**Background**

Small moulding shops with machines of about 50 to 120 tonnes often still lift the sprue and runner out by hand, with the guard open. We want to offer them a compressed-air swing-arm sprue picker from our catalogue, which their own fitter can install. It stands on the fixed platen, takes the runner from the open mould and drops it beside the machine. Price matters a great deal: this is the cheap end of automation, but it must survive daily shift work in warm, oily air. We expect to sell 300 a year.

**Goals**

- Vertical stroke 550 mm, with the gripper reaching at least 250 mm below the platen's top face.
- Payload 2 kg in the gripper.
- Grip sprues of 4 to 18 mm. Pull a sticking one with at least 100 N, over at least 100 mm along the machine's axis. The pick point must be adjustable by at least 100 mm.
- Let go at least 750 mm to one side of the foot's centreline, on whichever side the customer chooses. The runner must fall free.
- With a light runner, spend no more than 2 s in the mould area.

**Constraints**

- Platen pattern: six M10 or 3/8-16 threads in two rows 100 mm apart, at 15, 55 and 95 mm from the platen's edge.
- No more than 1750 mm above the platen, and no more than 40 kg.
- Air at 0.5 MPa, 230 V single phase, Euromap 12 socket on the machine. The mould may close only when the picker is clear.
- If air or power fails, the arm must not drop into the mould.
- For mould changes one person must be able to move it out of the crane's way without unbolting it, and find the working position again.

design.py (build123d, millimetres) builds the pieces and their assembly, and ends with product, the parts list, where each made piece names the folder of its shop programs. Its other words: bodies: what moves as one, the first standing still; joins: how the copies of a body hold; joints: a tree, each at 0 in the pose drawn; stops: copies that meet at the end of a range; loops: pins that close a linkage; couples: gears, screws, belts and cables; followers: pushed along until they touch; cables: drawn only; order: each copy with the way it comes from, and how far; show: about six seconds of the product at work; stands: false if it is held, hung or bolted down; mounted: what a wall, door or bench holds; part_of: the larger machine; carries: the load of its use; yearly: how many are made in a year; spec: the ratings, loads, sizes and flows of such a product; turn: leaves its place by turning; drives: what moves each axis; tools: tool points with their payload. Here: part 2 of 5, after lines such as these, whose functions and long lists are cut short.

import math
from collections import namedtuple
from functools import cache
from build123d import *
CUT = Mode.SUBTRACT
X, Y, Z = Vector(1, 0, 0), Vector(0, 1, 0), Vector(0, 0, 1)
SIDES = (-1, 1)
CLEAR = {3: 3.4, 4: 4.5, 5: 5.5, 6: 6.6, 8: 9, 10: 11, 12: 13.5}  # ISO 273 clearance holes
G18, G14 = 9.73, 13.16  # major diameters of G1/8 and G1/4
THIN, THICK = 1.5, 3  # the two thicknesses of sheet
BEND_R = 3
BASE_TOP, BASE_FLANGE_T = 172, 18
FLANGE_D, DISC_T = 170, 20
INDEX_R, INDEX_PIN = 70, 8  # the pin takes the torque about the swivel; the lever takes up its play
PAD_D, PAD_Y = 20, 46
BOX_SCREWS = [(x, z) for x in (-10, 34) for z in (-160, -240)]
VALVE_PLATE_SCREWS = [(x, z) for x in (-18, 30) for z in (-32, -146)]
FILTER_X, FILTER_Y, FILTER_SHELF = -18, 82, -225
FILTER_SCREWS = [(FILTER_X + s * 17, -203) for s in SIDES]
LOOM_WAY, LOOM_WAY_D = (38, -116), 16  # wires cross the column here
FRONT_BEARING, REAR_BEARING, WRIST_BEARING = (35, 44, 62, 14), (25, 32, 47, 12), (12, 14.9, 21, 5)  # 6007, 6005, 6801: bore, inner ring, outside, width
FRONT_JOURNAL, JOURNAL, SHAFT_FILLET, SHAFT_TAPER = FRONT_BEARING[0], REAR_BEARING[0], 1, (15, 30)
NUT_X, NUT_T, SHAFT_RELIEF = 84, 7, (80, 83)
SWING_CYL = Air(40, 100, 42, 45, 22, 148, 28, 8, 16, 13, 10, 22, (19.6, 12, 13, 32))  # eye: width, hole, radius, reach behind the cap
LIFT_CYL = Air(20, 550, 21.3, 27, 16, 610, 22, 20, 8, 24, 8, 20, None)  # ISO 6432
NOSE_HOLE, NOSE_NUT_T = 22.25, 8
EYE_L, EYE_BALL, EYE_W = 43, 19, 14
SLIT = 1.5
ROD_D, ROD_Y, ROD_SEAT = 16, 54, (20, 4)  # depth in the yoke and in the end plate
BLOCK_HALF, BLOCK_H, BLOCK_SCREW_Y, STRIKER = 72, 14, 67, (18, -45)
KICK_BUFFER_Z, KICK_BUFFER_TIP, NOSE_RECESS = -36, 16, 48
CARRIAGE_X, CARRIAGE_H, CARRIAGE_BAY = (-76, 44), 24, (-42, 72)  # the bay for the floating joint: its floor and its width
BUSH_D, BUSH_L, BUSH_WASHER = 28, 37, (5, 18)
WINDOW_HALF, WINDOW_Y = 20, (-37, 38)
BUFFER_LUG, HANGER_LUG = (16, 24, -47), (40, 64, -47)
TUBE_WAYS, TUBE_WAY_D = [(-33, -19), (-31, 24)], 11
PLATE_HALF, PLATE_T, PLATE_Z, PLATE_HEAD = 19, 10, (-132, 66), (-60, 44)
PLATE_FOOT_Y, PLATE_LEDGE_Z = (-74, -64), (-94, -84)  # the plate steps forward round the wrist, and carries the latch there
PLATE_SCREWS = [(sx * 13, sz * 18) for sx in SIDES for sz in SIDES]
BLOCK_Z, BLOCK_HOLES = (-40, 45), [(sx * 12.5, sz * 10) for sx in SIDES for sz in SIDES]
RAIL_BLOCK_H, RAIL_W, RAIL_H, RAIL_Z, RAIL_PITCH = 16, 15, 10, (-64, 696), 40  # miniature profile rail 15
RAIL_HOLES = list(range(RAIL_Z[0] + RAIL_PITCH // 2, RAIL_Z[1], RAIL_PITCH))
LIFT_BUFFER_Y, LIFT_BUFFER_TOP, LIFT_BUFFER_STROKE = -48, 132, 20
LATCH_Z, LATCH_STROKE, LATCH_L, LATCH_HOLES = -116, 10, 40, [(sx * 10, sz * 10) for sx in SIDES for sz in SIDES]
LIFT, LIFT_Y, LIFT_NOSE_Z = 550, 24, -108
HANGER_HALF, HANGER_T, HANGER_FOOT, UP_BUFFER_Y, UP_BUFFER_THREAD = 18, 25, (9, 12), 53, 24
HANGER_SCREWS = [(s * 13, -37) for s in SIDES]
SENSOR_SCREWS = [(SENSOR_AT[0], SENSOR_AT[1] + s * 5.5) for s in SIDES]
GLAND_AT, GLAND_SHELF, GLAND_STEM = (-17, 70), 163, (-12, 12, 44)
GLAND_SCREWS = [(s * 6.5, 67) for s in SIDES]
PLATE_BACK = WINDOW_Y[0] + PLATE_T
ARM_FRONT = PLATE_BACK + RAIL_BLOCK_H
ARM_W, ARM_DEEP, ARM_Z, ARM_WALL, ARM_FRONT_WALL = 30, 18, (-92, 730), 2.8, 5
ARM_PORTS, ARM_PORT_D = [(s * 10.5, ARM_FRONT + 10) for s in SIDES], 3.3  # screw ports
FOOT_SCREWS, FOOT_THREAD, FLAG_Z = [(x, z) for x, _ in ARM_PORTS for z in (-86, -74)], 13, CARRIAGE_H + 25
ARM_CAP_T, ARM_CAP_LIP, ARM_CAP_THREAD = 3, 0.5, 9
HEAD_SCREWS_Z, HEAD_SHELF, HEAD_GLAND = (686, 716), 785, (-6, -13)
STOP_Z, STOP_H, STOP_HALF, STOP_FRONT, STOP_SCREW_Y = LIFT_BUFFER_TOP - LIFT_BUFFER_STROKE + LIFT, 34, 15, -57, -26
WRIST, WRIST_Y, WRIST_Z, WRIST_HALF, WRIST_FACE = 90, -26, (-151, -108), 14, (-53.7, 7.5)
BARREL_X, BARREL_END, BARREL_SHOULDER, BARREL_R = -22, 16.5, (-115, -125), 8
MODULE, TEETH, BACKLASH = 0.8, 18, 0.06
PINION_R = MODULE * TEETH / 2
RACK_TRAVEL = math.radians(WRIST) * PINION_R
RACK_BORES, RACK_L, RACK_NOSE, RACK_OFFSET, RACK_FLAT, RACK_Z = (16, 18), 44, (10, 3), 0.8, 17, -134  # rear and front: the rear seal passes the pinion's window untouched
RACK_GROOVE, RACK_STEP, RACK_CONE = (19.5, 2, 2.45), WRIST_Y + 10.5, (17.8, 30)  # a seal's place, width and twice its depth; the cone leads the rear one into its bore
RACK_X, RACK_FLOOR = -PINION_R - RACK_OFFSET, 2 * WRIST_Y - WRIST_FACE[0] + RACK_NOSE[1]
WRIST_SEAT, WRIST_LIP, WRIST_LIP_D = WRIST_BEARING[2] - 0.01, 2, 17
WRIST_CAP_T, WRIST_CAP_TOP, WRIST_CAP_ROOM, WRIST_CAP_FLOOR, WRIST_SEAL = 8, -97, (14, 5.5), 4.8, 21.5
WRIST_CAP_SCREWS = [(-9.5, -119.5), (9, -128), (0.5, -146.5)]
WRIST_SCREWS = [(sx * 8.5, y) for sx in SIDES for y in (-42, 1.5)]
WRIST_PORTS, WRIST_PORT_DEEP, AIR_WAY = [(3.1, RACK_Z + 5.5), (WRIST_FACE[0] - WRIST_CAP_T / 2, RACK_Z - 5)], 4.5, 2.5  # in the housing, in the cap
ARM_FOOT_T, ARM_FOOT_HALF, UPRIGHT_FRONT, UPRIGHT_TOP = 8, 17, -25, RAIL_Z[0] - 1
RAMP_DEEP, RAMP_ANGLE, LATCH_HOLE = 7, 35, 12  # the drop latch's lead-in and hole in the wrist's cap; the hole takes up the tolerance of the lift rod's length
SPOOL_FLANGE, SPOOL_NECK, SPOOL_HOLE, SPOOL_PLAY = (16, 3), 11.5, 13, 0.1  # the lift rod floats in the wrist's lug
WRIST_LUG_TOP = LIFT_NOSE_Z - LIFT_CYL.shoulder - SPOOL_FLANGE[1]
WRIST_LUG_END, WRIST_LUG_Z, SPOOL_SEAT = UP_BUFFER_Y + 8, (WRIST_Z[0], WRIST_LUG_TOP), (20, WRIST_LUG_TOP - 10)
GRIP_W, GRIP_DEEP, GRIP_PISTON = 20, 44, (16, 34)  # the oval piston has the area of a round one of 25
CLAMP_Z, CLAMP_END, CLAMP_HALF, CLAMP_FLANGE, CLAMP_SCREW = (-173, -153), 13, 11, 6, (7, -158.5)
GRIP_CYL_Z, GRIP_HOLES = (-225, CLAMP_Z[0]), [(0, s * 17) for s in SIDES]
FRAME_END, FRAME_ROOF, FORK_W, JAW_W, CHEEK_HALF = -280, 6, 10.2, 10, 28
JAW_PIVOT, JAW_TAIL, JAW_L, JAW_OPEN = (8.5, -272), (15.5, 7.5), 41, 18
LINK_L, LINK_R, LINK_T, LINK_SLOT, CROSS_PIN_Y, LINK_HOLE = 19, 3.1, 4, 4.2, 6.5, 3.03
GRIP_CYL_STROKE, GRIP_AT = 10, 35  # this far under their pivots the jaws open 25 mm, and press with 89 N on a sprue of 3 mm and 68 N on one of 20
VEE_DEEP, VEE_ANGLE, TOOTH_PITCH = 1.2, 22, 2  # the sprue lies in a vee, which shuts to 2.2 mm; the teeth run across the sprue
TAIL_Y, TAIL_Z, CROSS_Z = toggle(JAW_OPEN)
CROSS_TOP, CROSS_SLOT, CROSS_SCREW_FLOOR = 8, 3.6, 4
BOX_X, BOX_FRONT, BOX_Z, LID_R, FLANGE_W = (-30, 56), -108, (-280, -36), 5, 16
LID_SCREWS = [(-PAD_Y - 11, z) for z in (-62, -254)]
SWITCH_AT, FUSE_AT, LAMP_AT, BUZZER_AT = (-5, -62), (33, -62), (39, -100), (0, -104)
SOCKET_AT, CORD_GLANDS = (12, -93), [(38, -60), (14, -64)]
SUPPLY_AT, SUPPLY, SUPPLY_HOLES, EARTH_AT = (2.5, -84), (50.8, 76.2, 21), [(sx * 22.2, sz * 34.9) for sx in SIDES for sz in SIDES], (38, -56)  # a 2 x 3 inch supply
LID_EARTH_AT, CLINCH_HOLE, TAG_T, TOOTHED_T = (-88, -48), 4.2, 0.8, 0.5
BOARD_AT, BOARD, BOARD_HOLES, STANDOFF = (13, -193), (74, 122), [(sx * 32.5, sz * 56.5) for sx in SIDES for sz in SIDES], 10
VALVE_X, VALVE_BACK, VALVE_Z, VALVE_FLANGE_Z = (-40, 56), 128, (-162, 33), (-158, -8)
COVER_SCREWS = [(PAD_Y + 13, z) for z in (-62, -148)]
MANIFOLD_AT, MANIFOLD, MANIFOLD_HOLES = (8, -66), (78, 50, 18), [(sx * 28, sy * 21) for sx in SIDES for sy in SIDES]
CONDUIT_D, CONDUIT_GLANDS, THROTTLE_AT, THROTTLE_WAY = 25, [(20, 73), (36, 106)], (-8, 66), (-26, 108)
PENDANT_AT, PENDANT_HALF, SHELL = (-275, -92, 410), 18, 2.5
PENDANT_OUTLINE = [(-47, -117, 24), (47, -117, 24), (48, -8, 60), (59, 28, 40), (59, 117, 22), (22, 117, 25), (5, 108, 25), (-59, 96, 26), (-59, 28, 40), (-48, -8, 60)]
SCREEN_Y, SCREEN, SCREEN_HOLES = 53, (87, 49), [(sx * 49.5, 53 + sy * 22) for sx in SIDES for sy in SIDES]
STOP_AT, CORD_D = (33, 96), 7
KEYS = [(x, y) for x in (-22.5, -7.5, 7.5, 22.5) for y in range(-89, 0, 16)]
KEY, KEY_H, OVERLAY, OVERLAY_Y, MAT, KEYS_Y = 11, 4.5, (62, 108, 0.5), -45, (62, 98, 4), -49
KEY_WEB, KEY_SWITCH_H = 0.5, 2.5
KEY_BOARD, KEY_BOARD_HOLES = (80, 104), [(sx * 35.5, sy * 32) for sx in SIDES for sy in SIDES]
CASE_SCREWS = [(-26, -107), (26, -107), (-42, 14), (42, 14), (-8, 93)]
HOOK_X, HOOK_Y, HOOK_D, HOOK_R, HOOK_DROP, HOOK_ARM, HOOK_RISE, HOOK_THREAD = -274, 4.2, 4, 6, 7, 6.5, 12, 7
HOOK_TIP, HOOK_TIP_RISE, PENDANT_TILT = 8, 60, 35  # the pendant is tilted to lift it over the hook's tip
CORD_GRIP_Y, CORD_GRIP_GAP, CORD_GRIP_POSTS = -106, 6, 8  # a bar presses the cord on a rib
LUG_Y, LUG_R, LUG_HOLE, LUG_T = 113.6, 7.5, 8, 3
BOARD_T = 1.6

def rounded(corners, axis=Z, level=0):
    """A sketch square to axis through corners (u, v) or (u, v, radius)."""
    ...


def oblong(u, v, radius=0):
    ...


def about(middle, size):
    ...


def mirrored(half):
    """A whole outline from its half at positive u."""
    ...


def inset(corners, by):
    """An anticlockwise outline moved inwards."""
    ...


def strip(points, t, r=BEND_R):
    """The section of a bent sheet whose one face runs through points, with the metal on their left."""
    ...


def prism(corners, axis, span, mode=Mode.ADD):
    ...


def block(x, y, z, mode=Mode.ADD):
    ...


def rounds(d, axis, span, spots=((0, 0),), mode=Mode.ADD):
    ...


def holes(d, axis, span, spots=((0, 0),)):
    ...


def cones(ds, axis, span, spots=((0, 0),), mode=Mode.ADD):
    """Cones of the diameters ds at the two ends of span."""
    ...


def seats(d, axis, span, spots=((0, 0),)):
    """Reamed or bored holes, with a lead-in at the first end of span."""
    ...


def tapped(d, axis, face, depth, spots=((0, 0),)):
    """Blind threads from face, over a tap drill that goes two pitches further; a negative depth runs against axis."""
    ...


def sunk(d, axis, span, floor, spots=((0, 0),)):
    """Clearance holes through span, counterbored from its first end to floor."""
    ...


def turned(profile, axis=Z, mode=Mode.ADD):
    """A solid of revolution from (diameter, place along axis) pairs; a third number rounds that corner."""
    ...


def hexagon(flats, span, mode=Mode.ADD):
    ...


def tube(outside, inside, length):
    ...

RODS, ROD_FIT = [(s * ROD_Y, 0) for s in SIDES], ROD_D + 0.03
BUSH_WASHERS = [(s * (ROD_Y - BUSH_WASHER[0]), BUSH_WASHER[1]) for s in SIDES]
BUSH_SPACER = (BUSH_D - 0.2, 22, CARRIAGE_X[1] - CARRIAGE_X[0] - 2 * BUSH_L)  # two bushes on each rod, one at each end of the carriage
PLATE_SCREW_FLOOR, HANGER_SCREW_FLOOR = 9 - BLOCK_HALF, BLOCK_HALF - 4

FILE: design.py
def make_carriage():
    with BuildPart() as carriage:
        block(CARRIAGE_X, about(0, 2 * BLOCK_HALF), about(0, 2 * CARRIAGE_H))
        fillet(carriage.edges().filter_by(Axis.Z), 2)
        prism(oblong(about(0, BUFFER_LUG[0]), about(-ROD_Y, BUFFER_LUG[1]), 2), Z, (BUFFER_LUG[2], 0))
        prism(oblong(about(0, HANGER_LUG[0]), (HANGER_LUG[1], BLOCK_HALF), 2), Z, (HANGER_LUG[2], 0))
        near, far = WINDOW_Y
        prism(mirrored([(WINDOW_HALF + 5, near, 5.5), (WINDOW_HALF + 5, near + 10, 5.5), (WINDOW_HALF, near + 17, 5.5), (WINDOW_HALF, far, 5.5)]), Z, about(0, 2 * CARRIAGE_H), CUT)
        prism(oblong((CARRIAGE_X[0] - 12, CARRIAGE_BAY[0]), about(0, CARRIAGE_BAY[1]), 11), Z, about(0, 2 * CARRIAGE_H), CUT)
        for end, s in zip(CARRIAGE_X, SIDES):
            seats(BUSH_D, X, (end, 0), RODS)
            tapped(4, X, end, -s * 9, BUSH_WASHERS)
        holes(14, X, about(0, BUFFER_LUG[0]), [(-ROD_Y, KICK_BUFFER_Z)])
        tapped(8, X, CARRIAGE_BAY[0], 14)
        sunk(5, Y, (-BLOCK_HALF, WINDOW_Y[0] + 1), PLATE_SCREW_FLOOR, PLATE_SCREWS)
        sunk(5, Y, (BLOCK_HALF, HANGER_LUG[1]), HANGER_SCREW_FLOOR, HANGER_SCREWS)
        holes(TUBE_WAY_D, Z, about(0, 2 * CARRIAGE_H), TUBE_WAYS)
        tapped(3, Z, CARRIAGE_H, -7, SENSOR_SCREWS)
        tapped(4, Z, CARRIAGE_H, -8, GLAND_SCREWS)
    return carriage.part


def make_bush_spacer():
    return tube(*BUSH_SPACER)


BLOCK_SCREWS = [(x, z + dz) for z in BLOCK_Z for x, dz in BLOCK_HOLES]
LATCH_SCREWS = [(x, LATCH_Z + z) for x, z in LATCH_HOLES]
BLOCK_SCREW_FLOOR = PLATE_BACK - 6.5


def make_guide_plate():
    front, (head, under), (toe, heel), (low, high) = WINDOW_Y[0], PLATE_HEAD, PLATE_FOOT_Y, PLATE_LEDGE_Z
    with BuildPart() as plate:
        prism([(toe, PLATE_Z[0]), (heel, PLATE_Z[0]), (heel, low), (PLATE_BACK, low), (PLATE_BACK, PLATE_Z[1]), (head, PLATE_Z[1]), (head, under), (front, under), (front, high), (toe, high)], X, about(0, 2 * PLATE_HALF))
        sunk(3, Y, (head, PLATE_BACK), BLOCK_SCREW_FLOOR, BLOCK_SCREWS)
        holes(5, Y, (front, PLATE_BACK), PLATE_SCREWS)
        holes(4, Y, PLATE_FOOT_Y, LATCH_SCREWS)
        seats(8.03, Y, PLATE_FOOT_Y, [(0, LATCH_Z)])
        holes(14, Z, (under, PLATE_Z[1]), [(0, LIFT_BUFFER_Y)])
    return plate.part


HANGER_LOW = LIFT_NOSE_Z - HANGER_FOOT[1]
UP_BUFFER_ROOM = 15


def make_cylinder_hanger():
    """Its upright stands under the carriage and holds the return absorber, so that the arm's blow goes straight up."""
    back = HANGER_LUG[1]
    with BuildPart() as hanger:
        prism([(HANGER_FOOT[0], HANGER_LOW, 1), (back, HANGER_LOW, 1), (back, -CARRIAGE_H), (back - HANGER_T, -CARRIAGE_H), (back - HANGER_T, LIFT_NOSE_Z), (HANGER_FOOT[0], LIFT_NOSE_Z, 1)], X, about(0, 2 * HANGER_HALF))
        holes(NOSE_HOLE, Z, (HANGER_LOW, LIFT_NOSE_Z), [(0, LIFT_Y)])
        holes(14, Z, (HANGER_LOW, -CARRIAGE_H), [(0, UP_BUFFER_Y)])
        holes(UP_BUFFER_ROOM, Z, (HANGER_LOW + UP_BUFFER_THREAD, -CARRIAGE_H), [(0, UP_BUFFER_Y)])
        tapped(5, Y, back, -14, HANGER_SCREWS)
    return hanger.part


SPOOL_END = SPOOL_SEAT[1] - SPOOL_PLAY


def make_rod_spool():
    flats, high = SPOOL_FLANGE
    with BuildPart() as spool:
        rounds(SPOOL_NECK, Z, (SPOOL_END, WRIST_LUG_TOP))
        hexagon(flats, (WRIST_LUG_TOP, WRIST_LUG_TOP + high))
        holes(LIFT_CYL.thread, Z, (SPOOL_END, WRIST_LUG_TOP + high))
    return spool.part


def make_conduit_bracket():
    left, right, stem = GLAND_STEM
    x, y = GLAND_AT
    with BuildPart() as bracket:
        prism(strip([(BLOCK_HALF + 1, CARRIAGE_H), (stem, CARRIAGE_H), (stem, GLAND_SHELF), (y + 19, GLAND_SHELF)][::-1], THICK), X, (x - 19, right))
        prism([(x - 20, 0), (left, 0), (left, GLAND_SHELF - 45, 10), (x - 19, GLAND_SHELF - 16), (x - 20, GLAND_SHELF - 16)], Y, (0, 100), CUT)
        holes(CONDUIT_D + 0.5, Z, about(GLAND_SHELF, 9), [GLAND_AT])
        holes(CLEAR[4], Z, about(CARRIAGE_H, 9), GLAND_SCREWS)
    return bracket.part


# Arm


def arm_section():
    """Outline and void of the arm's profile."""
    front, back, side = ARM_FRONT + ARM_FRONT_WALL, ARM_FRONT + ARM_DEEP - ARM_WALL, ARM_W / 2 - ARM_WALL
    port_x, port_y = ARM_PORTS[1]
    void = [(port_x - 3.6, front, 1), (port_x - 3.6, port_y + 3.3, 2), (side - 3, back, 0.5)]
    return oblong(about(0, ARM_W), (ARM_FRONT, ARM_FRONT + ARM_DEEP), 1.5), mirrored(void)


ARM_SIDE_Y = ARM_PORTS[0][1]
STOP_LIMIT = (ARM_PORTS[0][0], STOP_Z + STOP_H + 3.5)  # a screw's head keeps the depth stop from sliding off the rail's top end


def make_arm_profile():
    outline, void = arm_section()
    with BuildPart() as arm:
        prism(outline, Z, ARM_Z)
        prism(void, Z, ARM_Z, CUT)  # tubes and the grip switch's lead run down it
        holes(ARM_PORT_D, Z, ARM_Z, ARM_PORTS)
        holes(4, Z, (ARM_Z[1] - ARM_CAP_THREAD, ARM_Z[1]), ARM_PORTS)
        holes(3, Y, (ARM_FRONT, ARM_FRONT + ARM_FRONT_WALL + 1), [(0, z) for z in RAIL_HOLES])
        tapped(4, Y, ARM_FRONT, 8, [STOP_LIMIT])
        tapped(5, Y, ARM_FRONT, FOOT_THREAD, FOOT_SCREWS)
        holes(4, X, (-ARM_W / 2, 0), [(ARM_SIDE_Y, FLAG_Z)])
        holes(4, X, (0, ARM_W / 2), [(ARM_SIDE_Y, z) for z in HEAD_SCREWS_Z])
    return arm.part


def make_arm_cap():
    """Its window is smaller than the profile's, and keeps the tubes off the sawn edge."""
    window = ARM_FRONT + ARM_FRONT_WALL + ARM_CAP_LIP, ARM_FRONT + ARM_DEEP - ARM_WALL - ARM_CAP_LIP
    with BuildPart() as cap:
        prism(arm_section()[0], Z, (0, ARM_CAP_T))
        prism(oblong(about(0, 12), window, 2), Z, (0, ARM_CAP_T), CUT)
        holes(CLEAR[4], Z, (0, ARM_CAP_T), ARM_PORTS)
    return cap.part


def make_head_bracket():
    x, y = HEAD_GLAND
    with BuildPart() as bracket:
        prism(strip([(x - 18, HEAD_SHELF), (ARM_W / 2 + THICK, HEAD_SHELF), (ARM_W / 2 + THICK, HEAD_SCREWS_Z[0] - 8)][::-1], THICK), Y, about(y, 35))
        prism(oblong((y - 30, ARM_FRONT), (STOP_Z, STOP_Z + STOP_H + 3), 3), X, (0, ARM_W), CUT)  # clears the depth stop
        holes(CONDUIT_D + 0.5, Z, about(HEAD_SHELF, 9), [HEAD_GLAND])
        holes(CLEAR[4], X, (ARM_W / 2, ARM_W), [(ARM_SIDE_Y, z) for z in HEAD_SCREWS_Z])
    return bracket.part


STOP_SCREWS = [(STOP_SCREW_Y, STOP_H / 2 + s * 9) for s in SIDES]
STOP_JAW, STOP_FLOOR, STOP_SLIT_END = RAIL_W / 2 + 0.02, ARM_FRONT - RAIL_H - 0.02, -50  # it sits on the rail's face, so that a blow can't cock it
STOP_LIP = 6.4, STOP_FLOOR + 2.5, STOP_FLOOR + 3.7  # lips in the rail's raceways keep it on while it is set


def make_depth_stop():
    tip, low, high = STOP_LIP
    groove = [(STOP_JAW, ARM_FRONT - 1), (STOP_JAW, high), (tip, high), (tip, low), (STOP_JAW, low), (STOP_JAW, STOP_FLOOR)]
    with BuildPart() as stop:
        prism(mirrored([(STOP_HALF, STOP_FRONT, 6), (STOP_HALF, ARM_FRONT - 1, 1), *groove]), Z, (0, STOP_H))
        block(about(0, SLIT), (STOP_SLIT_END, ARM_FRONT), (0, STOP_H), CUT)
        holes(CLEAR[6], X, (-STOP_HALF, 0), STOP_SCREWS)
        holes(6, X, (0, STOP_HALF), STOP_SCREWS)
    return stop.part


ARM_FOOT_TOP, FOOT_SCREW_FLOOR, WRIST_SCREW_FLOOR = WRIST_Z[1] + ARM_FOOT_T, UPRIGHT_FRONT + 5.5, WRIST_Z[1] + 3.5


def make_arm_foot():
    """The profile stands on a ledge and is screwed to the upright; the tubes leave it by the gap behind the ledge."""
    across = about(0, 2 * ARM_FOOT_HALF)
    with BuildPart() as foot:
        prism(oblong(across, WRIST_FACE, 3), Z, (WRIST_Z[1], ARM_FOOT_TOP))
        block(across, (UPRIGHT_FRONT, ARM_FRONT + ARM_FRONT_WALL - 1), (ARM_FOOT_TOP, ARM_Z[0]))
        block(across, (UPRIGHT_FRONT, ARM_FRONT), (ARM_Z[0], UPRIGHT_TOP))
        sunk(5, Y, (UPRIGHT_FRONT, ARM_FRONT), FOOT_SCREW_FLOOR, FOOT_SCREWS)
        sunk(4, Z, (ARM_FOOT_TOP, WRIST_Z[1]), WRIST_SCREW_FLOOR, WRIST_SCREWS)
        holes(WRIST_LIP_D, Z, (WRIST_Z[1], WRIST_Z[1] + 1), [(0, WRIST_Y)])  # clears the upper bearing's inner ring
    return foot.part


# Wrist

RACK_AT, RACK_CONE_END = (RACK_X, RACK_Z), RACK_STEP + (RACK_CONE[0] - RACK_BORES[0]) / 2 / math.tan(math.radians(RACK_CONE[1]))


def wrist_outline(top):
    """The wrist from the front: as wide as the arm, with the barrel bulging from its left."""
    return [(WRIST_HALF, top), (-WRIST_HALF, top), (-WRIST_HALF, BARREL_SHOULDER[0], 11), (BARREL_X, BARREL_SHOULDER[1], 14), (BARREL_X, WRIST_Z[0], BARREL_R), (WRIST_HALF, WRIST_Z[0])]


def wrist_port(at):
    """An M5 port in the right side, drilled on to the barrel's middle."""
    tapped(5, X, WRIST_HALF, -WRIST_PORT_DEEP, [at])
    holes(AIR_WAY, X, (RACK_X, WRIST_HALF), [at])


def make_wrist_housing():
    (front, back), (low, top) = WRIST_FACE, WRIST_Z
    with BuildPart() as housing:
        prism(wrist_outline(top), Y, (front, WRIST_LUG_END))
        prism([(BARREL_X - 1, front), (WRIST_HALF, front), (WRIST_HALF, WRIST_LUG_END, 8), (-WRIST_HALF, WRIST_LUG_END, 8), (-WRIST_HALF, BARREL_END, 11), (BARREL_X - 1, back)], Z, WRIST_Z, Mode.INTERSECT)
        block((BARREL_X, WRIST_HALF), (back, WRIST_LUG_END), (WRIST_LUG_TOP, top), CUT)
        seats(RACK_BORES[1], Y, (front, RACK_STEP), [RACK_AT])
        cones((RACK_CONE[0], RACK_BORES[0]), Y, (RACK_STEP, RACK_CONE_END), [RACK_AT], CUT)
        holes(RACK_BORES[0], Y, (RACK_STEP, RACK_FLOOR), [RACK_AT])
        wrist_port(WRIST_PORTS[0])
        seats(WRIST_SEAT, Z, (top, low + WRIST_LIP), [(0, WRIST_Y)])
        holes(WRIST_LIP_D, Z, WRIST_Z, [(0, WRIST_Y)])
        tapped(4, Z, top, -10, WRIST_SCREWS)
        tapped(3, Y, front, 7, WRIST_CAP_SCREWS)
        holes(SPOOL_HOLE, Z, WRIST_LUG_Z, [(0, LIFT_Y)])
        holes(SPOOL_SEAT[0], Z, (low, SPOOL_SEAT[1]), [(0, LIFT_Y)])  # takes the lift rod's washer and nut
    return housing.part


WRIST_SEAL_GROOVE, WRIST_CAP_Y = (2, 1.15), (WRIST_FACE[0] - WRIST_CAP_T, WRIST_FACE[0])


def make_wrist_cap(ramp=True):
    """It shuts the barrel and stops the rack; the drop latch's pin rides over its top and enters it."""
    front, back = WRIST_CAP_Y
    with BuildPart() as cap:
        prism(wrist_outline(WRIST_CAP_TOP), Y, WRIST_CAP_Y)
        holes(WRIST_SEAL + WRIST_SEAL_GROOVE[0], Y, (back - WRIST_SEAL_GROOVE[1], back), [RACK_AT])
        rounds(WRIST_SEAL - WRIST_SEAL_GROOVE[0], Y, WRIST_CAP_Y, [RACK_AT])
        holes(WRIST_CAP_ROOM[0], Y, (back - WRIST_CAP_ROOM[1], back), [RACK_AT])
        wrist_port(WRIST_PORTS[1])
        sunk(3, Y, WRIST_CAP_Y, back - WRIST_CAP_FLOOR, WRIST_CAP_SCREWS)
        holes(LATCH_HOLE, Y, WRIST_CAP_Y, [(0, LATCH_Z)])
        if ramp:
            prism([(front, WRIST_CAP_TOP - RAMP_DEEP / math.tan(math.radians(RAMP_ANGLE))), (front + RAMP_DEEP, WRIST_CAP_TOP), (front, WRIST_CAP_TOP)], X, about(0, 2 * WRIST_HALF), CUT)
    return cap.part


def pinion_outline(level):
    """Involute teeth, 20 degrees, with a gap towards -y."""
    base, tip, root = PINION_R * math.cos(math.radians(20)), PINION_R + MODULE, PINION_R - 1.25 * MODULE
    roll = lambda r: math.tan(math.acos(base / r)) - math.acos(base / r)
    half = lambda r: (math.pi * MODULE / 2 - BACKLASH) / (2 * PINION_R) + roll(PINION_R) - roll(max(r, base))
    spot = lambda r, a: Vector(r * math.sin(a), -r * math.cos(a), level)
    edges, step = [], 2 * math.pi / TEETH
    for k in range(TEETH):
        a = (k + 0.5) * step
        for s in SIDES:
            edges.append(Edge.make_line(spot(root, a + s * half(root)), spot(base, a + s * half(base))))
            edges.append(Edge.make_three_point_arc(*[spot(r, a + s * half(r)) for r in (base, (base + tip) / 2, tip)]))
        edges.append(Edge.make_three_point_arc(*[spot(tip, a + s * half(tip)) for s in (-1, 0, 1)]))
        edges.append(Edge.make_three_point_arc(*[spot(root, b) for b in (a + half(root), a + step / 2, a + step - half(root))]))
    return Face(Wire(edges))


WRIST_BEARING_Z = (WRIST_Z[0] + WRIST_LIP, WRIST_Z[1] - WRIST_BEARING[3])
GEAR_Z, PINION_TIP, PINION_COLLAR, WRIST_JOURNAL = (WRIST_BEARING_Z[0] + WRIST_BEARING[3], WRIST_BEARING_Z[1]), 2 * (PINION_R + MODULE), 14, WRIST_BEARING[0]
PINION_TOP, PINION_LOW = ([(WRIST_JOURNAL - 1, end), (WRIST_JOURNAL, end - s * 0.5), (WRIST_JOURNAL, shoulder), (PINION_COLLAR, shoulder), (PINION_TIP, shoulder - s * 2)]
                          for end, shoulder, s in ((WRIST_Z[1], GEAR_Z[1], 1), (CLAMP_Z[0], GEAR_Z[0], -1)))
PINION_NOTCH = (CLAMP_SCREW[0] - 2.05, 5)  # floor and width; the clamp's screw lies in it, and keys the gripper


def make_wrist_pinion():
    """The teeth run from bearing to bearing, and slide into the rack's from above."""
    with BuildPart() as shaft:
        extrude(pinion_outline(GEAR_Z[0]), GEAR_Z[1] - GEAR_Z[0], dir=Z)
        rounds(WRIST_JOURNAL, Z, (CLAMP_Z[0], WRIST_Z[1]))
        blank = [(PINION_TIP + 1, z + s) if d == PINION_TIP else (d, z) for profile, s in ((PINION_TOP, -1), (PINION_LOW[::-1], 1)) for d, z in profile]
        turned([(0, WRIST_Z[1]), *blank, (0, CLAMP_Z[0])], mode=Mode.INTERSECT)
        block((PINION_NOTCH[0], WRIST_JOURNAL), about(0, WRIST_JOURNAL), about(CLAMP_SCREW[1], PINION_NOTCH[1]), CUT)
        block(about(0, WRIST_JOURNAL), (PINION_NOTCH[0], WRIST_JOURNAL), about(CLAMP_SCREW[1], PINION_NOTCH[1]), CUT)  # for swings to the valve side
    return shaft.part


RACK_DS, RACK_LEAD_IN = [bore - 0.06 for bore in RACK_BORES], 0.3
RACK_GAPS = [k * math.pi * MODULE - RACK_TRAVEL / 2 for k in range(-1, 7)]
RACK_REAR = [(RACK_NOSE[0], -RACK_L / 2 - RACK_NOSE[1]), (RACK_NOSE[0], -RACK_L / 2), (RACK_DS[0] - 2 * RACK_LEAD_IN, -RACK_L / 2), (RACK_DS[0], RACK_LEAD_IN - RACK_L / 2), (RACK_DS[0], RACK_FLAT), (RACK_DS[1], RACK_FLAT)]
RACK_FRONT = [(RACK_DS[1] - 2 * RACK_LEAD_IN, RACK_L / 2), (RACK_DS[1], RACK_L / 2 - RACK_LEAD_IN)]
RACK_SEALS = [(bore - RACK_GROOVE[2], about(s * RACK_GROOVE[0], RACK_GROOVE[1])) for bore, s in zip(RACK_BORES, SIDES)]  # each groove's floor and walls


def make_rack_piston():
    """Its nose lands on the bore's floor, and leaves a ring of air at the rear port."""
    wide, flank = RACK_BORES[1], math.tan(math.radians(20))
    with BuildPart() as piston:
        turned([(0, RACK_REAR[0][1]), *RACK_REAR, *RACK_FRONT[::-1], (0, RACK_L / 2)], X)
        for floor, (start, end) in RACK_SEALS:
            turned([(floor, start), (wide, start), (wide, end), (floor, end)], X, CUT)
        block(about(0, 2 * RACK_FLAT), (RACK_OFFSET + MODULE, wide), about(0, wide), CUT)
        gap = math.pi * MODULE / 4 + BACKLASH / 2
        for x in RACK_GAPS:
            prism([(x + s * (gap + h * flank), RACK_OFFSET + h) for s, h in ((-1, MODULE), (-1, -1.25 * MODULE), (1, -1.25 * MODULE), (1, MODULE))], Z, about(0, wide), CUT)
    return piston.part


# Gripper


CLAMP_LEDGE = CLAMP_Z[0] + CLAMP_FLANGE


def make_gripper_clamp():
    across = (-GRIP_W / 2, CLAMP_END)
    with BuildPart() as clamp:
        prism(oblong(across, about(0, GRIP_DEEP), 2), Z, (CLAMP_Z[0], CLAMP_LEDGE))
        block(across, about(0, 2 * CLAMP_HALF), CLAMP_Z)
        seats(WRIST_JOURNAL, Z, CLAMP_Z[::-1])
        block((0, CLAMP_END), about(0, SLIT), CLAMP_Z, CUT)
        holes(CLEAR[4], Y, (-CLAMP_HALF, 0), [CLAMP_SCREW])
        holes(4, Y, (0, CLAMP_HALF), [CLAMP_SCREW])
        holes(CLEAR[4], Z, CLAMP_Z, GRIP_HOLES)
    return clamp.part


JAW_PINS, JAW_PIN_SEAT = [(s * JAW_PIVOT[0], JAW_PIVOT[1]) for s in SIDES], 3.97


def make_gripper_frame():
    top, half = GRIP_CYL_Z[0], GRIP_DEEP / 2
    with BuildPart() as cheeks:
        prism(mirrored([(JAW_PIVOT[0] + 8, FRAME_END, 5), (CHEEK_HALF, JAW_PIVOT[1] + 2, 5), (CHEEK_HALF, CROSS_Z - 8, 8), (half, top - 2 * FRAME_ROOF, 8), (half, top)]), X, about(0, GRIP_W))  # the cheeks shut in the link pins
        block(about(0, FORK_W), about(0, 2 * CHEEK_HALF), (FRAME_END, top - FRAME_ROOF), CUT)
        holes(9, Z, (top - FRAME_ROOF, top))
        holes(CLEAR[4], Z, (top - FRAME_ROOF, top), GRIP_HOLES)
        seats(JAW_PIN_SEAT, X, about(0, GRIP_W), JAW_PINS)
    return cheeks.part

def make_cross_head():
    """It is screwed to the rod's end from below, between the open jaws."""
    across = about(0, 2 * (CROSS_PIN_Y + CROSS_SLOT))
    with BuildPart() as head:
        prism(oblong(across, (-CROSS_SLOT, CROSS_TOP), 2), X, about(0, JAW_W))
        block(about(0, LINK_SLOT), across, about(0, 2 * CROSS_SLOT), CUT)
        holes(LINK_HOLE, X, about(0, JAW_W), [(s * CROSS_PIN_Y, 0) for s in SIDES])
        sunk(3, Z, (-CROSS_SLOT, CROSS_TOP), CROSS_SCREW_FLOOR)
    return head.part


def make_toggle_link():
    with BuildPart() as link:
        with BuildSketch():
            with Locations((LINK_L / 2, 0)):
                SlotCenterToCenter(LINK_L, 2 * LINK_R)
        extrude(amount=LINK_T)
        holes(LINK_HOLE, Z, (0, LINK_T), [(0, 0), (LINK_L, 0)])
    return link.part


JAW_NECK, JAW_SLOT_Z, VEE_SLOPE = -11, JAW_TAIL[1] - 3.5, math.tan(math.radians(VEE_ANGLE))
JAW_GROOVES = [(k + 0.5) * TOOTH_PITCH - GRIP_W / 2 for k in range(GRIP_W // TOOTH_PITCH)]
VEE_ROOT = VEE_DEEP + TOOTH_PITCH / 2 * math.sqrt(1 - VEE_SLOPE**2)  # the teeth have flanks of 90 degrees


def make_jaw():
    face, (ty, tz) = -JAW_PIVOT[0], JAW_TAIL
    with BuildPart() as jaw:
        prism([(face, -JAW_L), (-2.5, -JAW_L, 1.5), (4.5, -14, 10), (5, -3, 6), (ty + 3.5, tz - 3, 3.4), (ty + 3.5, tz + 3.5, 3), (ty - 2, tz + 3.5, 4), (-5, 3.5, 5), (-3.5, -12, 8), (face, -19, 1)], X, about(0, GRIP_W))
        for s in SIDES:
            block((s * JAW_W / 2, s * GRIP_W), (-10, ty + 5), (JAW_NECK, tz + 5), CUT)
        block(about(0, LINK_SLOT), (-10, ty + 5), (JAW_SLOT_Z, tz + 5), CUT)
        teeth = [corner for x in JAW_GROOVES for corner in ((x, face + VEE_ROOT), (x + TOOTH_PITCH / 2, face + VEE_DEEP))]
        section = rounded([(GRIP_W / 2, face - 1), (-GRIP_W / 2, face - 1), (-GRIP_W / 2, face + VEE_DEEP), *teeth], Z, -GRIP_AT)
        for s in SIDES:
            extrude(section, 10, dir=Vector(0, -VEE_SLOPE, s).normalized(), mode=CUT)
        holes(4.03, X, about(0, JAW_W))
        holes(LINK_HOLE, X, about(0, JAW_W), [JAW_TAIL])
    return jaw.part


# Control box, valve box and filter bracket

TRAY_X = (BOX_X[0] + THIN, BOX_X[1] - THIN)
TRAY_FLANGE_Z = (BOX_Z[0] + 12, BOX_Z[1] - 12)
BOARD_POSTS = [(BOARD_AT[0] + x, BOARD_AT[1] + z) for x, z in BOARD_HOLES]
SUPPLY_POSTS = [(SUPPLY_AT[0] + x, SUPPLY_AT[1] + z) for x, z in SUPPLY_HOLES]
SOCKET_SCREWS = [(SOCKET_AT[0] + s * 23.5, SOCKET_AT[1]) for s in SIDES]  # D-sub 25


def side_flanges(x, back, way, z, t):
    """Bends both long edges of a panel at y = back towards way, with a relief at each end."""
    lip = back + way * (FLANGE_W + t)
    for edge, inward in zip(x, (1, -1)):
        block((edge, edge + inward * (BEND_R + t)), (back, back + way * t), z, CUT)
        for end, out in zip(z, SIDES):
            block((edge, edge + inward * (BEND_R + 2 * t)), (back, back + way * t), (end, end + out * t), CUT)
    prism(strip([(x[0], lip), (x[0], back), (x[1], back), (x[1], lip)][::way], t), Z, z)


def make_control_tray():
    front, (low, top) = BOX_FRONT + THIN, BOX_Z
    with BuildPart() as tray:
        prism(strip([(front, low), (-PAD_Y, low), (-PAD_Y, top), (front, top)], THIN), X, TRAY_X)
        fillet([e for e in tray.edges().filter_by(Axis.Z) if abs(e.center().Y - front) < 0.01], LID_R + 0.3)
        side_flanges(TRAY_X, -PAD_Y, -1, TRAY_FLANGE_Z, THIN)
        back = about(-PAD_Y, 4)
        holes(CLEAR[5], Y, back, BOX_SCREWS)
        holes(CLINCH_HOLE, Y, back, BOARD_POSTS + SUPPLY_POSTS)
        holes(4, Y, back, [EARTH_AT])
        holes(LOOM_WAY_D, Y, back, [LOOM_WAY])
        holes(CLINCH_HOLE, X, BOX_X, LID_SCREWS)
        floor = about(low, 4)
        prism(oblong(about(SOCKET_AT[0], 40), about(SOCKET_AT[1], 11), 2), Z, floor, CUT)
        holes(3.2, Z, floor, SOCKET_SCREWS)
        holes(12.5, Z, floor, CORD_GLANDS)
    return tray.part


SOUND_HOLES = [(BUZZER_AT[0] + r * math.cos(k * 2 * math.pi / n), BUZZER_AT[1] + r * math.sin(k * 2 * math.pi / n)) for r, n in ((0, 1), (7, 6), (14, 12)) for k in range(n)]


def make_control_lid():
    with BuildPart() as lid:
        prism(strip([(BOX_X[0], -PAD_Y), (BOX_X[0], BOX_FRONT), (BOX_X[1], BOX_FRONT), (BOX_X[1], -PAD_Y)], THIN, LID_R), Z, BOX_Z)
        face = about(BOX_FRONT, 4)
        block(about(SWITCH_AT[0], 22), face, about(SWITCH_AT[1], 28.5), CUT)
        holes(8.2, Y, face, [FUSE_AT])
        holes(12.2, Y, face, [LAMP_AT])
        holes(3, Y, face, SOUND_HOLES)
        holes(CLEAR[3], X, BOX_X, LID_SCREWS)
        holes(4, X, about(BOX_X[1], 4), [LID_EARTH_AT])
    return lid.part


VALVE_PLATE_X = (VALVE_X[0] + THIN, VALVE_X[1] - THIN)
MANIFOLD_SCREWS = [(MANIFOLD_AT[0] + x, MANIFOLD_AT[1] - y) for x, y in MANIFOLD_HOLES]


def make_valve_plate():
    back, (low, top) = VALVE_BACK - THIN, VALVE_Z
    with BuildPart() as plate:
        prism(strip([(back, top), (PAD_Y, top), (PAD_Y, low)], THICK), X, VALVE_PLATE_X)
        fillet([e for e in plate.edges().filter_by(Axis.Z) if abs(e.center().Y - back) < 0.01], LID_R + 0.3)
        side_flanges(VALVE_PLATE_X, PAD_Y, 1, (low, VALVE_FLANGE_Z[1]), THICK)
        wall, shelf = about(PAD_Y, 8), about(top, 8)
        holes(CLEAR[5], Y, wall, VALVE_PLATE_SCREWS)
        holes(3, Y, wall, MANIFOLD_SCREWS)
        holes(LOOM_WAY_D, Y, wall, [LOOM_WAY])
        holes(3, X, VALVE_X, COVER_SCREWS)
        holes(CONDUIT_D + 0.5, Z, shelf, CONDUIT_GLANDS)
        holes(10, Z, shelf, [THROTTLE_AT])
        holes(LOOM_WAY_D, Z, shelf, [THROTTLE_WAY])
    return plate.part


def make_valve_cover():
    with BuildPart() as cover:
        prism(strip([(VALVE_X[1], PAD_Y), (VALVE_X[1], VALVE_BACK), (VALVE_X[0], VALVE_BACK), (VALVE_X[0], PAD_Y)], THIN, LID_R), Z, VALVE_Z)
        holes(CLEAR[3], X, VALVE_X, COVER_SCREWS)
    return cover.part


def make_filter_bracket():
    with BuildPart() as bracket:
        prism(strip([(PAD_Y, FILTER_SCREWS[0][1] + 9), (PAD_Y, FILTER_SHELF), (FILTER_Y + 21, FILTER_SHELF)], THICK), X, about(FILTER_X, 46))
        holes(28.5, Z, about(FILTER_SHELF, 8), [(FILTER_X, FILTER_Y)])
        holes(CLEAR[5], Y, about(PAD_Y, 8), FILTER_SCREWS)
    return bracket.part


def make_relay_board():
    with BuildPart() as board:
        prism(oblong(about(0, BOARD[0]), about(0, BOARD[1])), Z, (0, BOARD_T))
        holes(3.2, Z, (0, BOARD_T), BOARD_HOLES)
    return board.part


# Pendant

PENDANT_FLOOR = PENDANT_HALF - SHELL
SCREEN_POST, MAT_Z = PENDANT_FLOOR - 6, PENDANT_FLOOR - MAT[2]
KEY_BOARD_POSTS = [(x, KEYS_Y + y) for x, y in KEY_BOARD_HOLES]
CORD_AT, CORD_NECK = (0, PENDANT_OUTLINE[0][1]), 11
CORD_SCREWS = [(s * CORD_GRIP_POSTS, CORD_GRIP_Y) for s in SIDES]


def pendant_skin(side, wall=0):
    """Half of the pendant's outside, or with wall the room in it."""
    with BuildPart() as skin:
        extrude(rounded(inset(PENDANT_OUTLINE, wall)[::side]), PENDANT_HALF - wall, dir=Z * side, taper=3)
        fillet(skin.edges().group_by(Axis.Z)[-(side > 0)], 6 - wall)
    return skin.part


def pendant_windows():
    """The openings in the front shell, which the mould's cavity forms."""
    with BuildPart() as windows:
        extrude(rounded(oblong(about(0, SCREEN[0]), about(SCREEN_Y, SCREEN[1]), 1), Z, PENDANT_HALF), SHELL, dir=-Z, taper=12)
        extrude(rounded(oblong(about(0, OVERLAY[0] + 0.6), about(OVERLAY_Y, OVERLAY[1] + 0.6), 3.3), Z, PENDANT_HALF), OVERLAY[2], dir=-Z)
        extrude([rounded(oblong(about(x, KEY + 0.8), about(y, KEY + 0.8), 2.4), Z, PENDANT_HALF) for x, y in KEYS], SHELL, dir=-Z)
        rounds(16.2, Z, (PENDANT_FLOOR, PENDANT_HALF), [STOP_AT])
    return windows.part


def make_pendant_front():
    with BuildPart() as shell:
        add(pendant_skin(1))
        add(pendant_skin(1, SHELL), mode=CUT)
        prism(inset(PENDANT_OUTLINE, 1.2), Z, (0, 1.7), CUT)  # rebate for the back's lip
        extrude(rounded(oblong(about(0, 2 * CORD_GRIP_POSTS - 4), about(CORD_GRIP_Y, 1.2)), Z, CORD_GRIP_GAP / 2), PENDANT_FLOOR + 0.2 - CORD_GRIP_GAP / 2, dir=Z, taper=-1)
        for spots, end, d, pilot in ((CASE_SCREWS, 0, 5.6, 2.3), (CORD_SCREWS, -CORD_GRIP_GAP / 2, 5, 2.3), (SCREEN_HOLES, SCREEN_POST, 4.6, 1.75), (KEY_BOARD_POSTS, MAT_Z, 4.6, 1.75)):
            cones((d, d + 0.04 * (PENDANT_FLOOR - end)), Z, (end, PENDANT_FLOOR + 0.2), spots)
            cones((pilot + 0.1, pilot - 0.1), Z, (end, min(end + 10, PENDANT_FLOOR + 1.5)), spots, CUT)
        add(pendant_windows(), mode=CUT)
        holes(CORD_NECK, Y, about(CORD_AT[1], 10))
    return shell.part


def pendant_wells():
    """The screws' wells in the back shell, which the mould's cavity forms."""
    with BuildPart() as wells:
        cones((7.2, 6.4), Z, (-PENDANT_HALF, -SHELL), CASE_SCREWS)
        rounds(3.2, Z, (-SHELL, 0), CASE_SCREWS)
    return wells.part


def pendant_lug():
    x = HOOK_X - PENDANT_AT[0]
    with BuildPart() as lug:
        prism([(x - LUG_R - 4, 104.5), (x + LUG_R + 4, 108.5), (x + LUG_R - 1, LUG_Y + LUG_R, 5), (x - LUG_R + 1, LUG_Y + LUG_R, 5)], Z, (-LUG_T, 0))
        holes(LUG_HOLE, Z, (-LUG_T, 0), [(x, LUG_Y)])
    return lug.part


def make_pendant_back():
    with BuildPart() as shell:
        add(pendant_skin(-1))
        add(pendant_lug())
        prism(inset(PENDANT_OUTLINE, 1.35), Z, (0, 1.5))
        add(pendant_skin(-1, SHELL), mode=CUT)
        prism(inset(PENDANT_OUTLINE, SHELL), Z, (0, 1.5), CUT)
        cones((9.4, 10.4), Z, (0, -PENDANT_FLOOR - 0.2), CASE_SCREWS)
        add(pendant_wells(), mode=CUT)
        holes(CORD_NECK, Y, about(CORD_AT[1], 10))
        block(about(0, CORD_NECK + 6), about(CORD_AT[1], 8), (0, 2), CUT)
    return shell.part


def make_key_mat():
    keys = [(x, y - KEYS_Y) for x, y in KEYS]
    with BuildPart() as mat:
        prism(oblong(about(0, MAT[0]), about(0, MAT[1]), 2), Z, (0, MAT[2]))
        extrude([rounded(oblong(about(x, KEY), about(y, KEY), 2), Z, MAT[2]) for x, y in keys], KEY_H, dir=Z, taper=3)
        extrude([rounded(oblong(about(x, KEY + 2.5), about(y, KEY + 2.5), 3)) for x, y in keys], MAT[2] - KEY_WEB, dir=Z, mode=CUT)  # each key hangs on a thin web
        rounds(4, Z, (KEY_SWITCH_H + 0.2, MAT[2]), keys)  # posts over the switches
    return mat.part


def make_keypad_overlay():
    with BuildPart() as overlay:
        prism(oblong(about(0, OVERLAY[0]), about(OVERLAY_Y, OVERLAY[1]), 3), Z, (0, OVERLAY[2]))
        extrude([rounded(oblong(about(x, KEY + 0.8), about(y, KEY + 0.8), 2.4)) for x, y in KEYS], OVERLAY[2], dir=Z, mode=CUT)
    return overlay.part


def make_key_board():
    with BuildPart() as board:
        prism(oblong(about(0, KEY_BOARD[0]), about(0, KEY_BOARD[1])), Z, (0, BOARD_T))
        holes(2.7, Z, (0, BOARD_T), KEY_BOARD_HOLES)
    return board.part


HOOK_WAY = Vector(0, -math.cos(math.radians(HOOK_TIP_RISE - 10)), math.sin(math.radians(HOOK_TIP_RISE - 10)))


def make_pendant_hook():
    with BuildPart() as hook:
        with BuildLine(Plane.YZ):
            stem = Line((0, HOOK_THREAD), (0, -HOOK_DROP))
            knee = JernArc(stem @ 1, stem % 1, HOOK_R, -90 - HOOK_RISE)
            arm = Line(knee @ 1, knee @ 1 + (knee % 1) * HOOK_ARM)
            toe = JernArc(arm @ 1, arm % 1, HOOK_R, HOOK_RISE - HOOK_TIP_RISE)
            Line(toe @ 1, toe @ 1 + (toe % 1) * HOOK_TIP)
        with BuildSketch(Plane.XY.offset(HOOK_THREAD)):
            Circle(HOOK_D / 2)
        sweep()
    return hook.part


# Standard parts: the origin is the face that bears on the work

CAP_HEADS = {3: (5.5, 2.5), 4: (7, 3), 5: (8.5, 4), 6: (10, 5), 8: (13, 6), 10: (16, 8)}  # ISO 4762: head, key
NUT_FLATS = {3: 5.5, 4: 7, 8: 13, 10: 16, 12: 18, 14: 21, 22: 27, 25: 30}


def shank(d, length):
    return [(d, 0), (d, 0.12 * d - length), (0.76 * d, -length), (0, -length)]


@cache
def make_cap_screw(d, length):
    head, key = CAP_HEADS[d]
    with BuildPart() as screw:
        turned([(0, d), (0.9 * head, d), (head, 0.9 * d), (head, 0), *shank(d, length)])
        hexagon(key, (0.45 * d, d), CUT)
    return screw.part


@cache
def make_round_screw(d, length, high=0.55):
    """Button heads, and with high = 0.8 pan heads."""
    with BuildPart() as screw:
        turned([(0, high * d), (d, high * d), (1.6 * d, 0.6 * high * d), (1.88 * d, 0.1 * d), (1.88 * d, 0), *shank(d, length)])
        hexagon(0.6 * d, (0.15 * d, high * d), CUT)
    return screw.part


@cache
def make_nut(d, high, insert=0):
    with BuildPart() as nut:
        hexagon(NUT_FLATS[d], (0, high))
        if insert:
            rounds(1.5 * d, Z, (0, high + insert))
        holes(d, Z, (0, high + insert))
    return nut.part


def make_clinch_nut():
    with BuildPart() as nut:
        turned([(3, 1.5), (6.3, 1.5), (6.3, 0), (CLINCH_HOLE, 0), (CLINCH_HOLE, -0.9), (3, -0.9)])
    return nut.part


def make_clinch_stud():  # M4 x 12; its head lies flush in the sheet
    with BuildPart() as stud:
        turned([(0, 0), *[(d, -z) for d, z in shank(4, 12)]])
    return stud.part


@cache
def make_dowel(d, length):
    with BuildPart() as pin:
        rounds(d, Z, (0, length))
        chamfer(pin.edges().filter_by(GeomType.CIRCLE), 0.1 * d)
    return pin.part


def make_key(key):
    width, high, length, _ = key
    with BuildPart() as bar:
        prism(oblong(about(0, length), about(0, width), width / 2), Z, (0, high))
        chamfer(bar.edges().filter_by(Plane.XY), 0.3)
    return bar.part


def make_inner_ring(bearing, edge=0.3):
    with BuildPart() as ring:
        add(tube(bearing[1], bearing[0], bearing[3]))
        chamfer(ring.edges().filter_by(GeomType.CIRCLE).group_by(SortBy.RADIUS)[0], edge)
    return ring.part


def make_outer_ring(bearing):
    return tube(bearing[2], bearing[1] + 0.1, bearing[3])


@cache
def make_o_ring(bore, cord=1.5):
    with BuildPart() as ring:
        Torus((bore + cord) / 2, cord / 2)
    return ring.part


def make_shaft_nut():  # DIN 981 KM5
    with BuildPart() as nut:
        turned([(JOURNAL, 0), (32, 0), (38, 1.7), (38, NUT_T), (JOURNAL, NUT_T)])
        with PolarLocations(19, 4):
            Box(4, 5, 2 * NUT_T, mode=CUT)
    return nut.part


def make_pivot_screw():  # ISO 7379, shoulder 12 x 20
    with BuildPart() as screw:
        turned([(0, 28), (16.6, 28), (18, 27.3), (18, 20), (11.98, 20), (11.98, 0), (7.9, 0), (7.9, -3), (10, -3), (10, -15), (8.2, -16), (0, -16)])
        hexagon(6, (23, 28), CUT)
    return screw.part


def make_grommet():
    with BuildPart() as ring:
        turned([(12, -2), (21, -2), (21, 0), (LOOM_WAY_D, 0), (LOOM_WAY_D, THIN), (21, THIN), (21, THIN + 2), (12, THIN + 2)])
    return ring.part


def make_snap_bushing():
    with BuildPart() as bush:
        turned([(13, 1.5), (19, 1.5), (19, 0), (LOOM_WAY_D - 0.1, 0), (LOOM_WAY_D - 0.1, -THICK), (LOOM_WAY_D + 0.8, -THICK), (15, -THICK - 4), (13, -THICK - 4)])
        with PolarLocations(8, 4):
            Box(4, 1.5, 2 * THICK + 8, mode=CUT)
        turned([(13, 1.5), (19, 1.5), (19, 0), (13, 0)])
    return bush.part


LEVER_STUD, LEVER_SEAT = 40, BASE_TOP - BASE_FLANGE_T - 2.5


def make_lock_lever():
    with BuildPart() as lever:
        for x, z, wide, high in ((0, 29, 17, 14), (32, 35, 15, 12), (70, 50, 18, 12), (108, 56, 19, 11)):
            with BuildSketch(Plane((x, 0, z), x_dir=Y, z_dir=X)):
                Ellipse(wide / 2, high / 2)
        loft()
        turned([(0, 41), (22, 41), (25, 39), (28, 10), (21, 10), (21, 0), *shank(12, LEVER_STUD)])
    return lever.part


INDEX_HIGH, INDEX_TRAVEL, INDEX_STEM, INDEX_KNOB = 34, 8, 19, (12, 22)


def make_index_body():
    with BuildPart() as body:
        rounds(12, Z, (1 - DISC_T, 0))
        hexagon(14, (0, INDEX_HIGH))
        holes(INDEX_PIN + 0.04, Z, (-DISC_T, INDEX_HIGH))
        holes(INDEX_PIN + 2.5, Z, (5, 8 + INDEX_TRAVEL))
    return body.part


def make_index_knob():
    tip, neck, (d, high) = 0.5 - DISC_T - INDEX_TRAVEL, INDEX_HIGH + INDEX_STEM, INDEX_KNOB
    top = neck + high
    with BuildPart() as knob:
        turned([(0, top), (d, top, 2), (d, top - 6), (d - 3, top - high / 2, 6), (d, neck + 5), (d, neck), (INDEX_PIN, neck), (INDEX_PIN, tip + 0.8), (INDEX_PIN - 1.6, tip), (0, tip)])
        rounds(INDEX_PIN + 2.3, Z, (5, 8))
    return knob.part


# Air cylinders: the shoulder behind the nose is at z = 0, the rod points to +z and the ports to +y


def cylinder_ports(c):
    return [-c.cap_l / 2, c.cap_l / 2 - c.body]


def make_cylinder(c):
    rear = c.cap_l - c.body
    with BuildPart() as barrel:
        turned([(0, -c.body), (c.cap - 2, -c.body), (c.cap, 1 - c.body), (c.cap, rear), (c.tube, rear), (c.tube, -c.cap_l), (c.cap, -c.cap_l), (c.cap, -1), (c.cap - 2, 0), (c.nose, 0), (c.nose, c.nose_l), (0, c.nose_l)])
        holes(c.bore, Z, (rear, -c.cap_l))
        holes(c.rod + 0.06, Z, (-c.cap_l, c.nose_l))
        holes(G18, Y, (c.cap / 2 - 5, c.cap), [(0, z) for z in cylinder_ports(c)])
        if c.eye:
            width, hole, radius, reach = c.eye
            prism([(-radius, -c.body), (-radius, -c.body - reach - radius, radius), (radius, -c.body - reach - radius, radius), (radius, -c.body)], X, about(0, width))
            holes(hole + 0.03, X, about(0, width), [(0, -c.body - reach)])
    return barrel.part


def make_cylinder_rod(c):
    rear, crown, tip = c.cap_l - c.body, -c.cap_l - c.stroke, c.shoulder + c.thread_l
    with BuildPart() as rod:
        rounds(c.bore - 0.06, Z, (rear, crown))
        rounds(c.rod, Z, (crown, c.shoulder))
        rounds(c.thread, Z, (c.shoulder, tip))
        for s in SIDES:  # spanner flats
            block((s * 0.44 * c.rod, s * c.rod), about(0, c.rod), (c.shoulder - 3.5, c.shoulder), CUT)
    return rod.part


BAND_SWITCH = (-6, 22)  # from the band to the lead and to the sensing tip, which lies at the tube's end
BAND_SWITCHES = [Pos(0, 0, SWING_CYL.cap_l - SWING_CYL.body + BAND_SWITCH[1] + 0.5) * Rot(180, 0, 0), Pos(0, 0, -SWING_CYL.cap_l - BAND_SWITCH[1] - 0.5)]  # home, out
SWITCH_SEAT, SWITCH_BACK = SWING_CYL.tube / 2, SWING_CYL.tube / 2 + 6


def make_band_switch():
    with BuildPart() as switch:
        block((SWITCH_SEAT - 2, SWITCH_BACK + 3), about(0, 11), BAND_SWITCH)
        block((SWITCH_BACK, SWITCH_BACK + 3), about(0, 11), about(0, 9), CUT)
        holes(SWING_CYL.tube, Z, BAND_SWITCH)
    return switch.part


def band(barrel, back, half, t, width):
    """A strap round a barrel and over something that lies on it, as far out as back."""
    r, reach = barrel / 2, math.hypot(back, half)
    touch = math.atan2(half, back) + math.acos(r / reach)
    with BuildPart() as strap:
        with BuildSketch(Plane.XY.offset(-width / 2)):
            with BuildLine():
                ends = [(r * math.cos(touch), s * r * math.sin(touch)) for s in SIDES]
                Polyline(ends[0], (back, -half), (back, half), ends[1])
                ThreePointArc(ends[0], (-r, 0), ends[1])
            inside = make_face()
            offset(amount=t)
            add(inside, mode=CUT)
        extrude(amount=width)
    return strap.part


def make_switch_band():
    return band(SWING_CYL.tube, SWITCH_BACK, 5.5, 0.5, 9)


TIE_Z, TIED_TUBE = (335, 447), 18


def make_cable_tie():
    with BuildPart() as tie:
        add(band(LIFT_CYL.tube, TIED_TUBE + 3, 2.2, 1, 3.6))
        block((TIED_TUBE + 3.5, TIED_TUBE + 8), about(0, 6), about(0, 6.4))
    return tie.part


def make_rod_eye():  # DIN ISO 12240-4, M10
    with BuildPart() as eye:
        rounds(26, X, about(0, 10.5))
        rounds(15, Z, (-EYE_L, -11.5))
        hexagon(17, (-EYE_L, 6.5 - EYE_L))
        holes(10, Z, (-EYE_L, 20 - EYE_L))
        Sphere(EYE_BALL / 2 + 0.03, mode=CUT)
    return eye.part


def make_eye_ball():
    with BuildPart() as ball:
        Sphere(EYE_BALL / 2)
        block(about(0, EYE_W), about(0, EYE_BALL), about(0, EYE_BALL), Mode.INTERSECT)
        holes(10, X, about(0, EYE_W))
    return ball.part


JOINT_L = 26


def make_floating_joint():
    with BuildPart() as joint:
        turned([(0, 16), (20, 16), (20, 3), (12, 3), (12, 0), *shank(8, 12)])
        hexagon(13, (16, JOINT_L))
        holes(8, Z, (JOINT_L - 14, JOINT_L))
    return joint.part


LATCH_W, LATCH_PORT, LATCH_PIN, LATCH_KNOB = 29, 23, 20, 73


def make_latch_cylinder():
    with BuildPart() as body:
        prism(oblong(about(0, LATCH_W), about(0, LATCH_W), 3), Z, (0, LATCH_L))
        holes(8.04, Z, (0, LATCH_L))
        holes(16, Z, (8, 16 + LATCH_STROKE))
        holes(CLEAR[4], Z, (0, LATCH_L), LATCH_HOLES)
        holes(5, X, (-LATCH_W, 4.5 - LATCH_W / 2), [(0, LATCH_PORT)])
    return body.part


def make_latch_pin():
    with BuildPart() as pin:
        turned([(0, -LATCH_PIN + 0.5), (6.4, -LATCH_PIN + 0.5), (8, 1.3 - LATCH_PIN), (8, 8), (15.9, 8), (15.9, 16), (8, 16), (8, LATCH_KNOB - 16), (20, LATCH_KNOB - 11), (20, LATCH_KNOB - 3), (15, LATCH_KNOB), (0, LATCH_KNOB)])
    return pin.part


GRIP_PORT_Z, GRIP_SWITCH_Z, GRIP_PISTON_Z, GRIP_ROD_END = GRIP_CYL_Z[1] - 7, GRIP_CYL_Z[0] + 24, GRIP_CYL_Z[1] - 22, CROSS_Z + CROSS_TOP
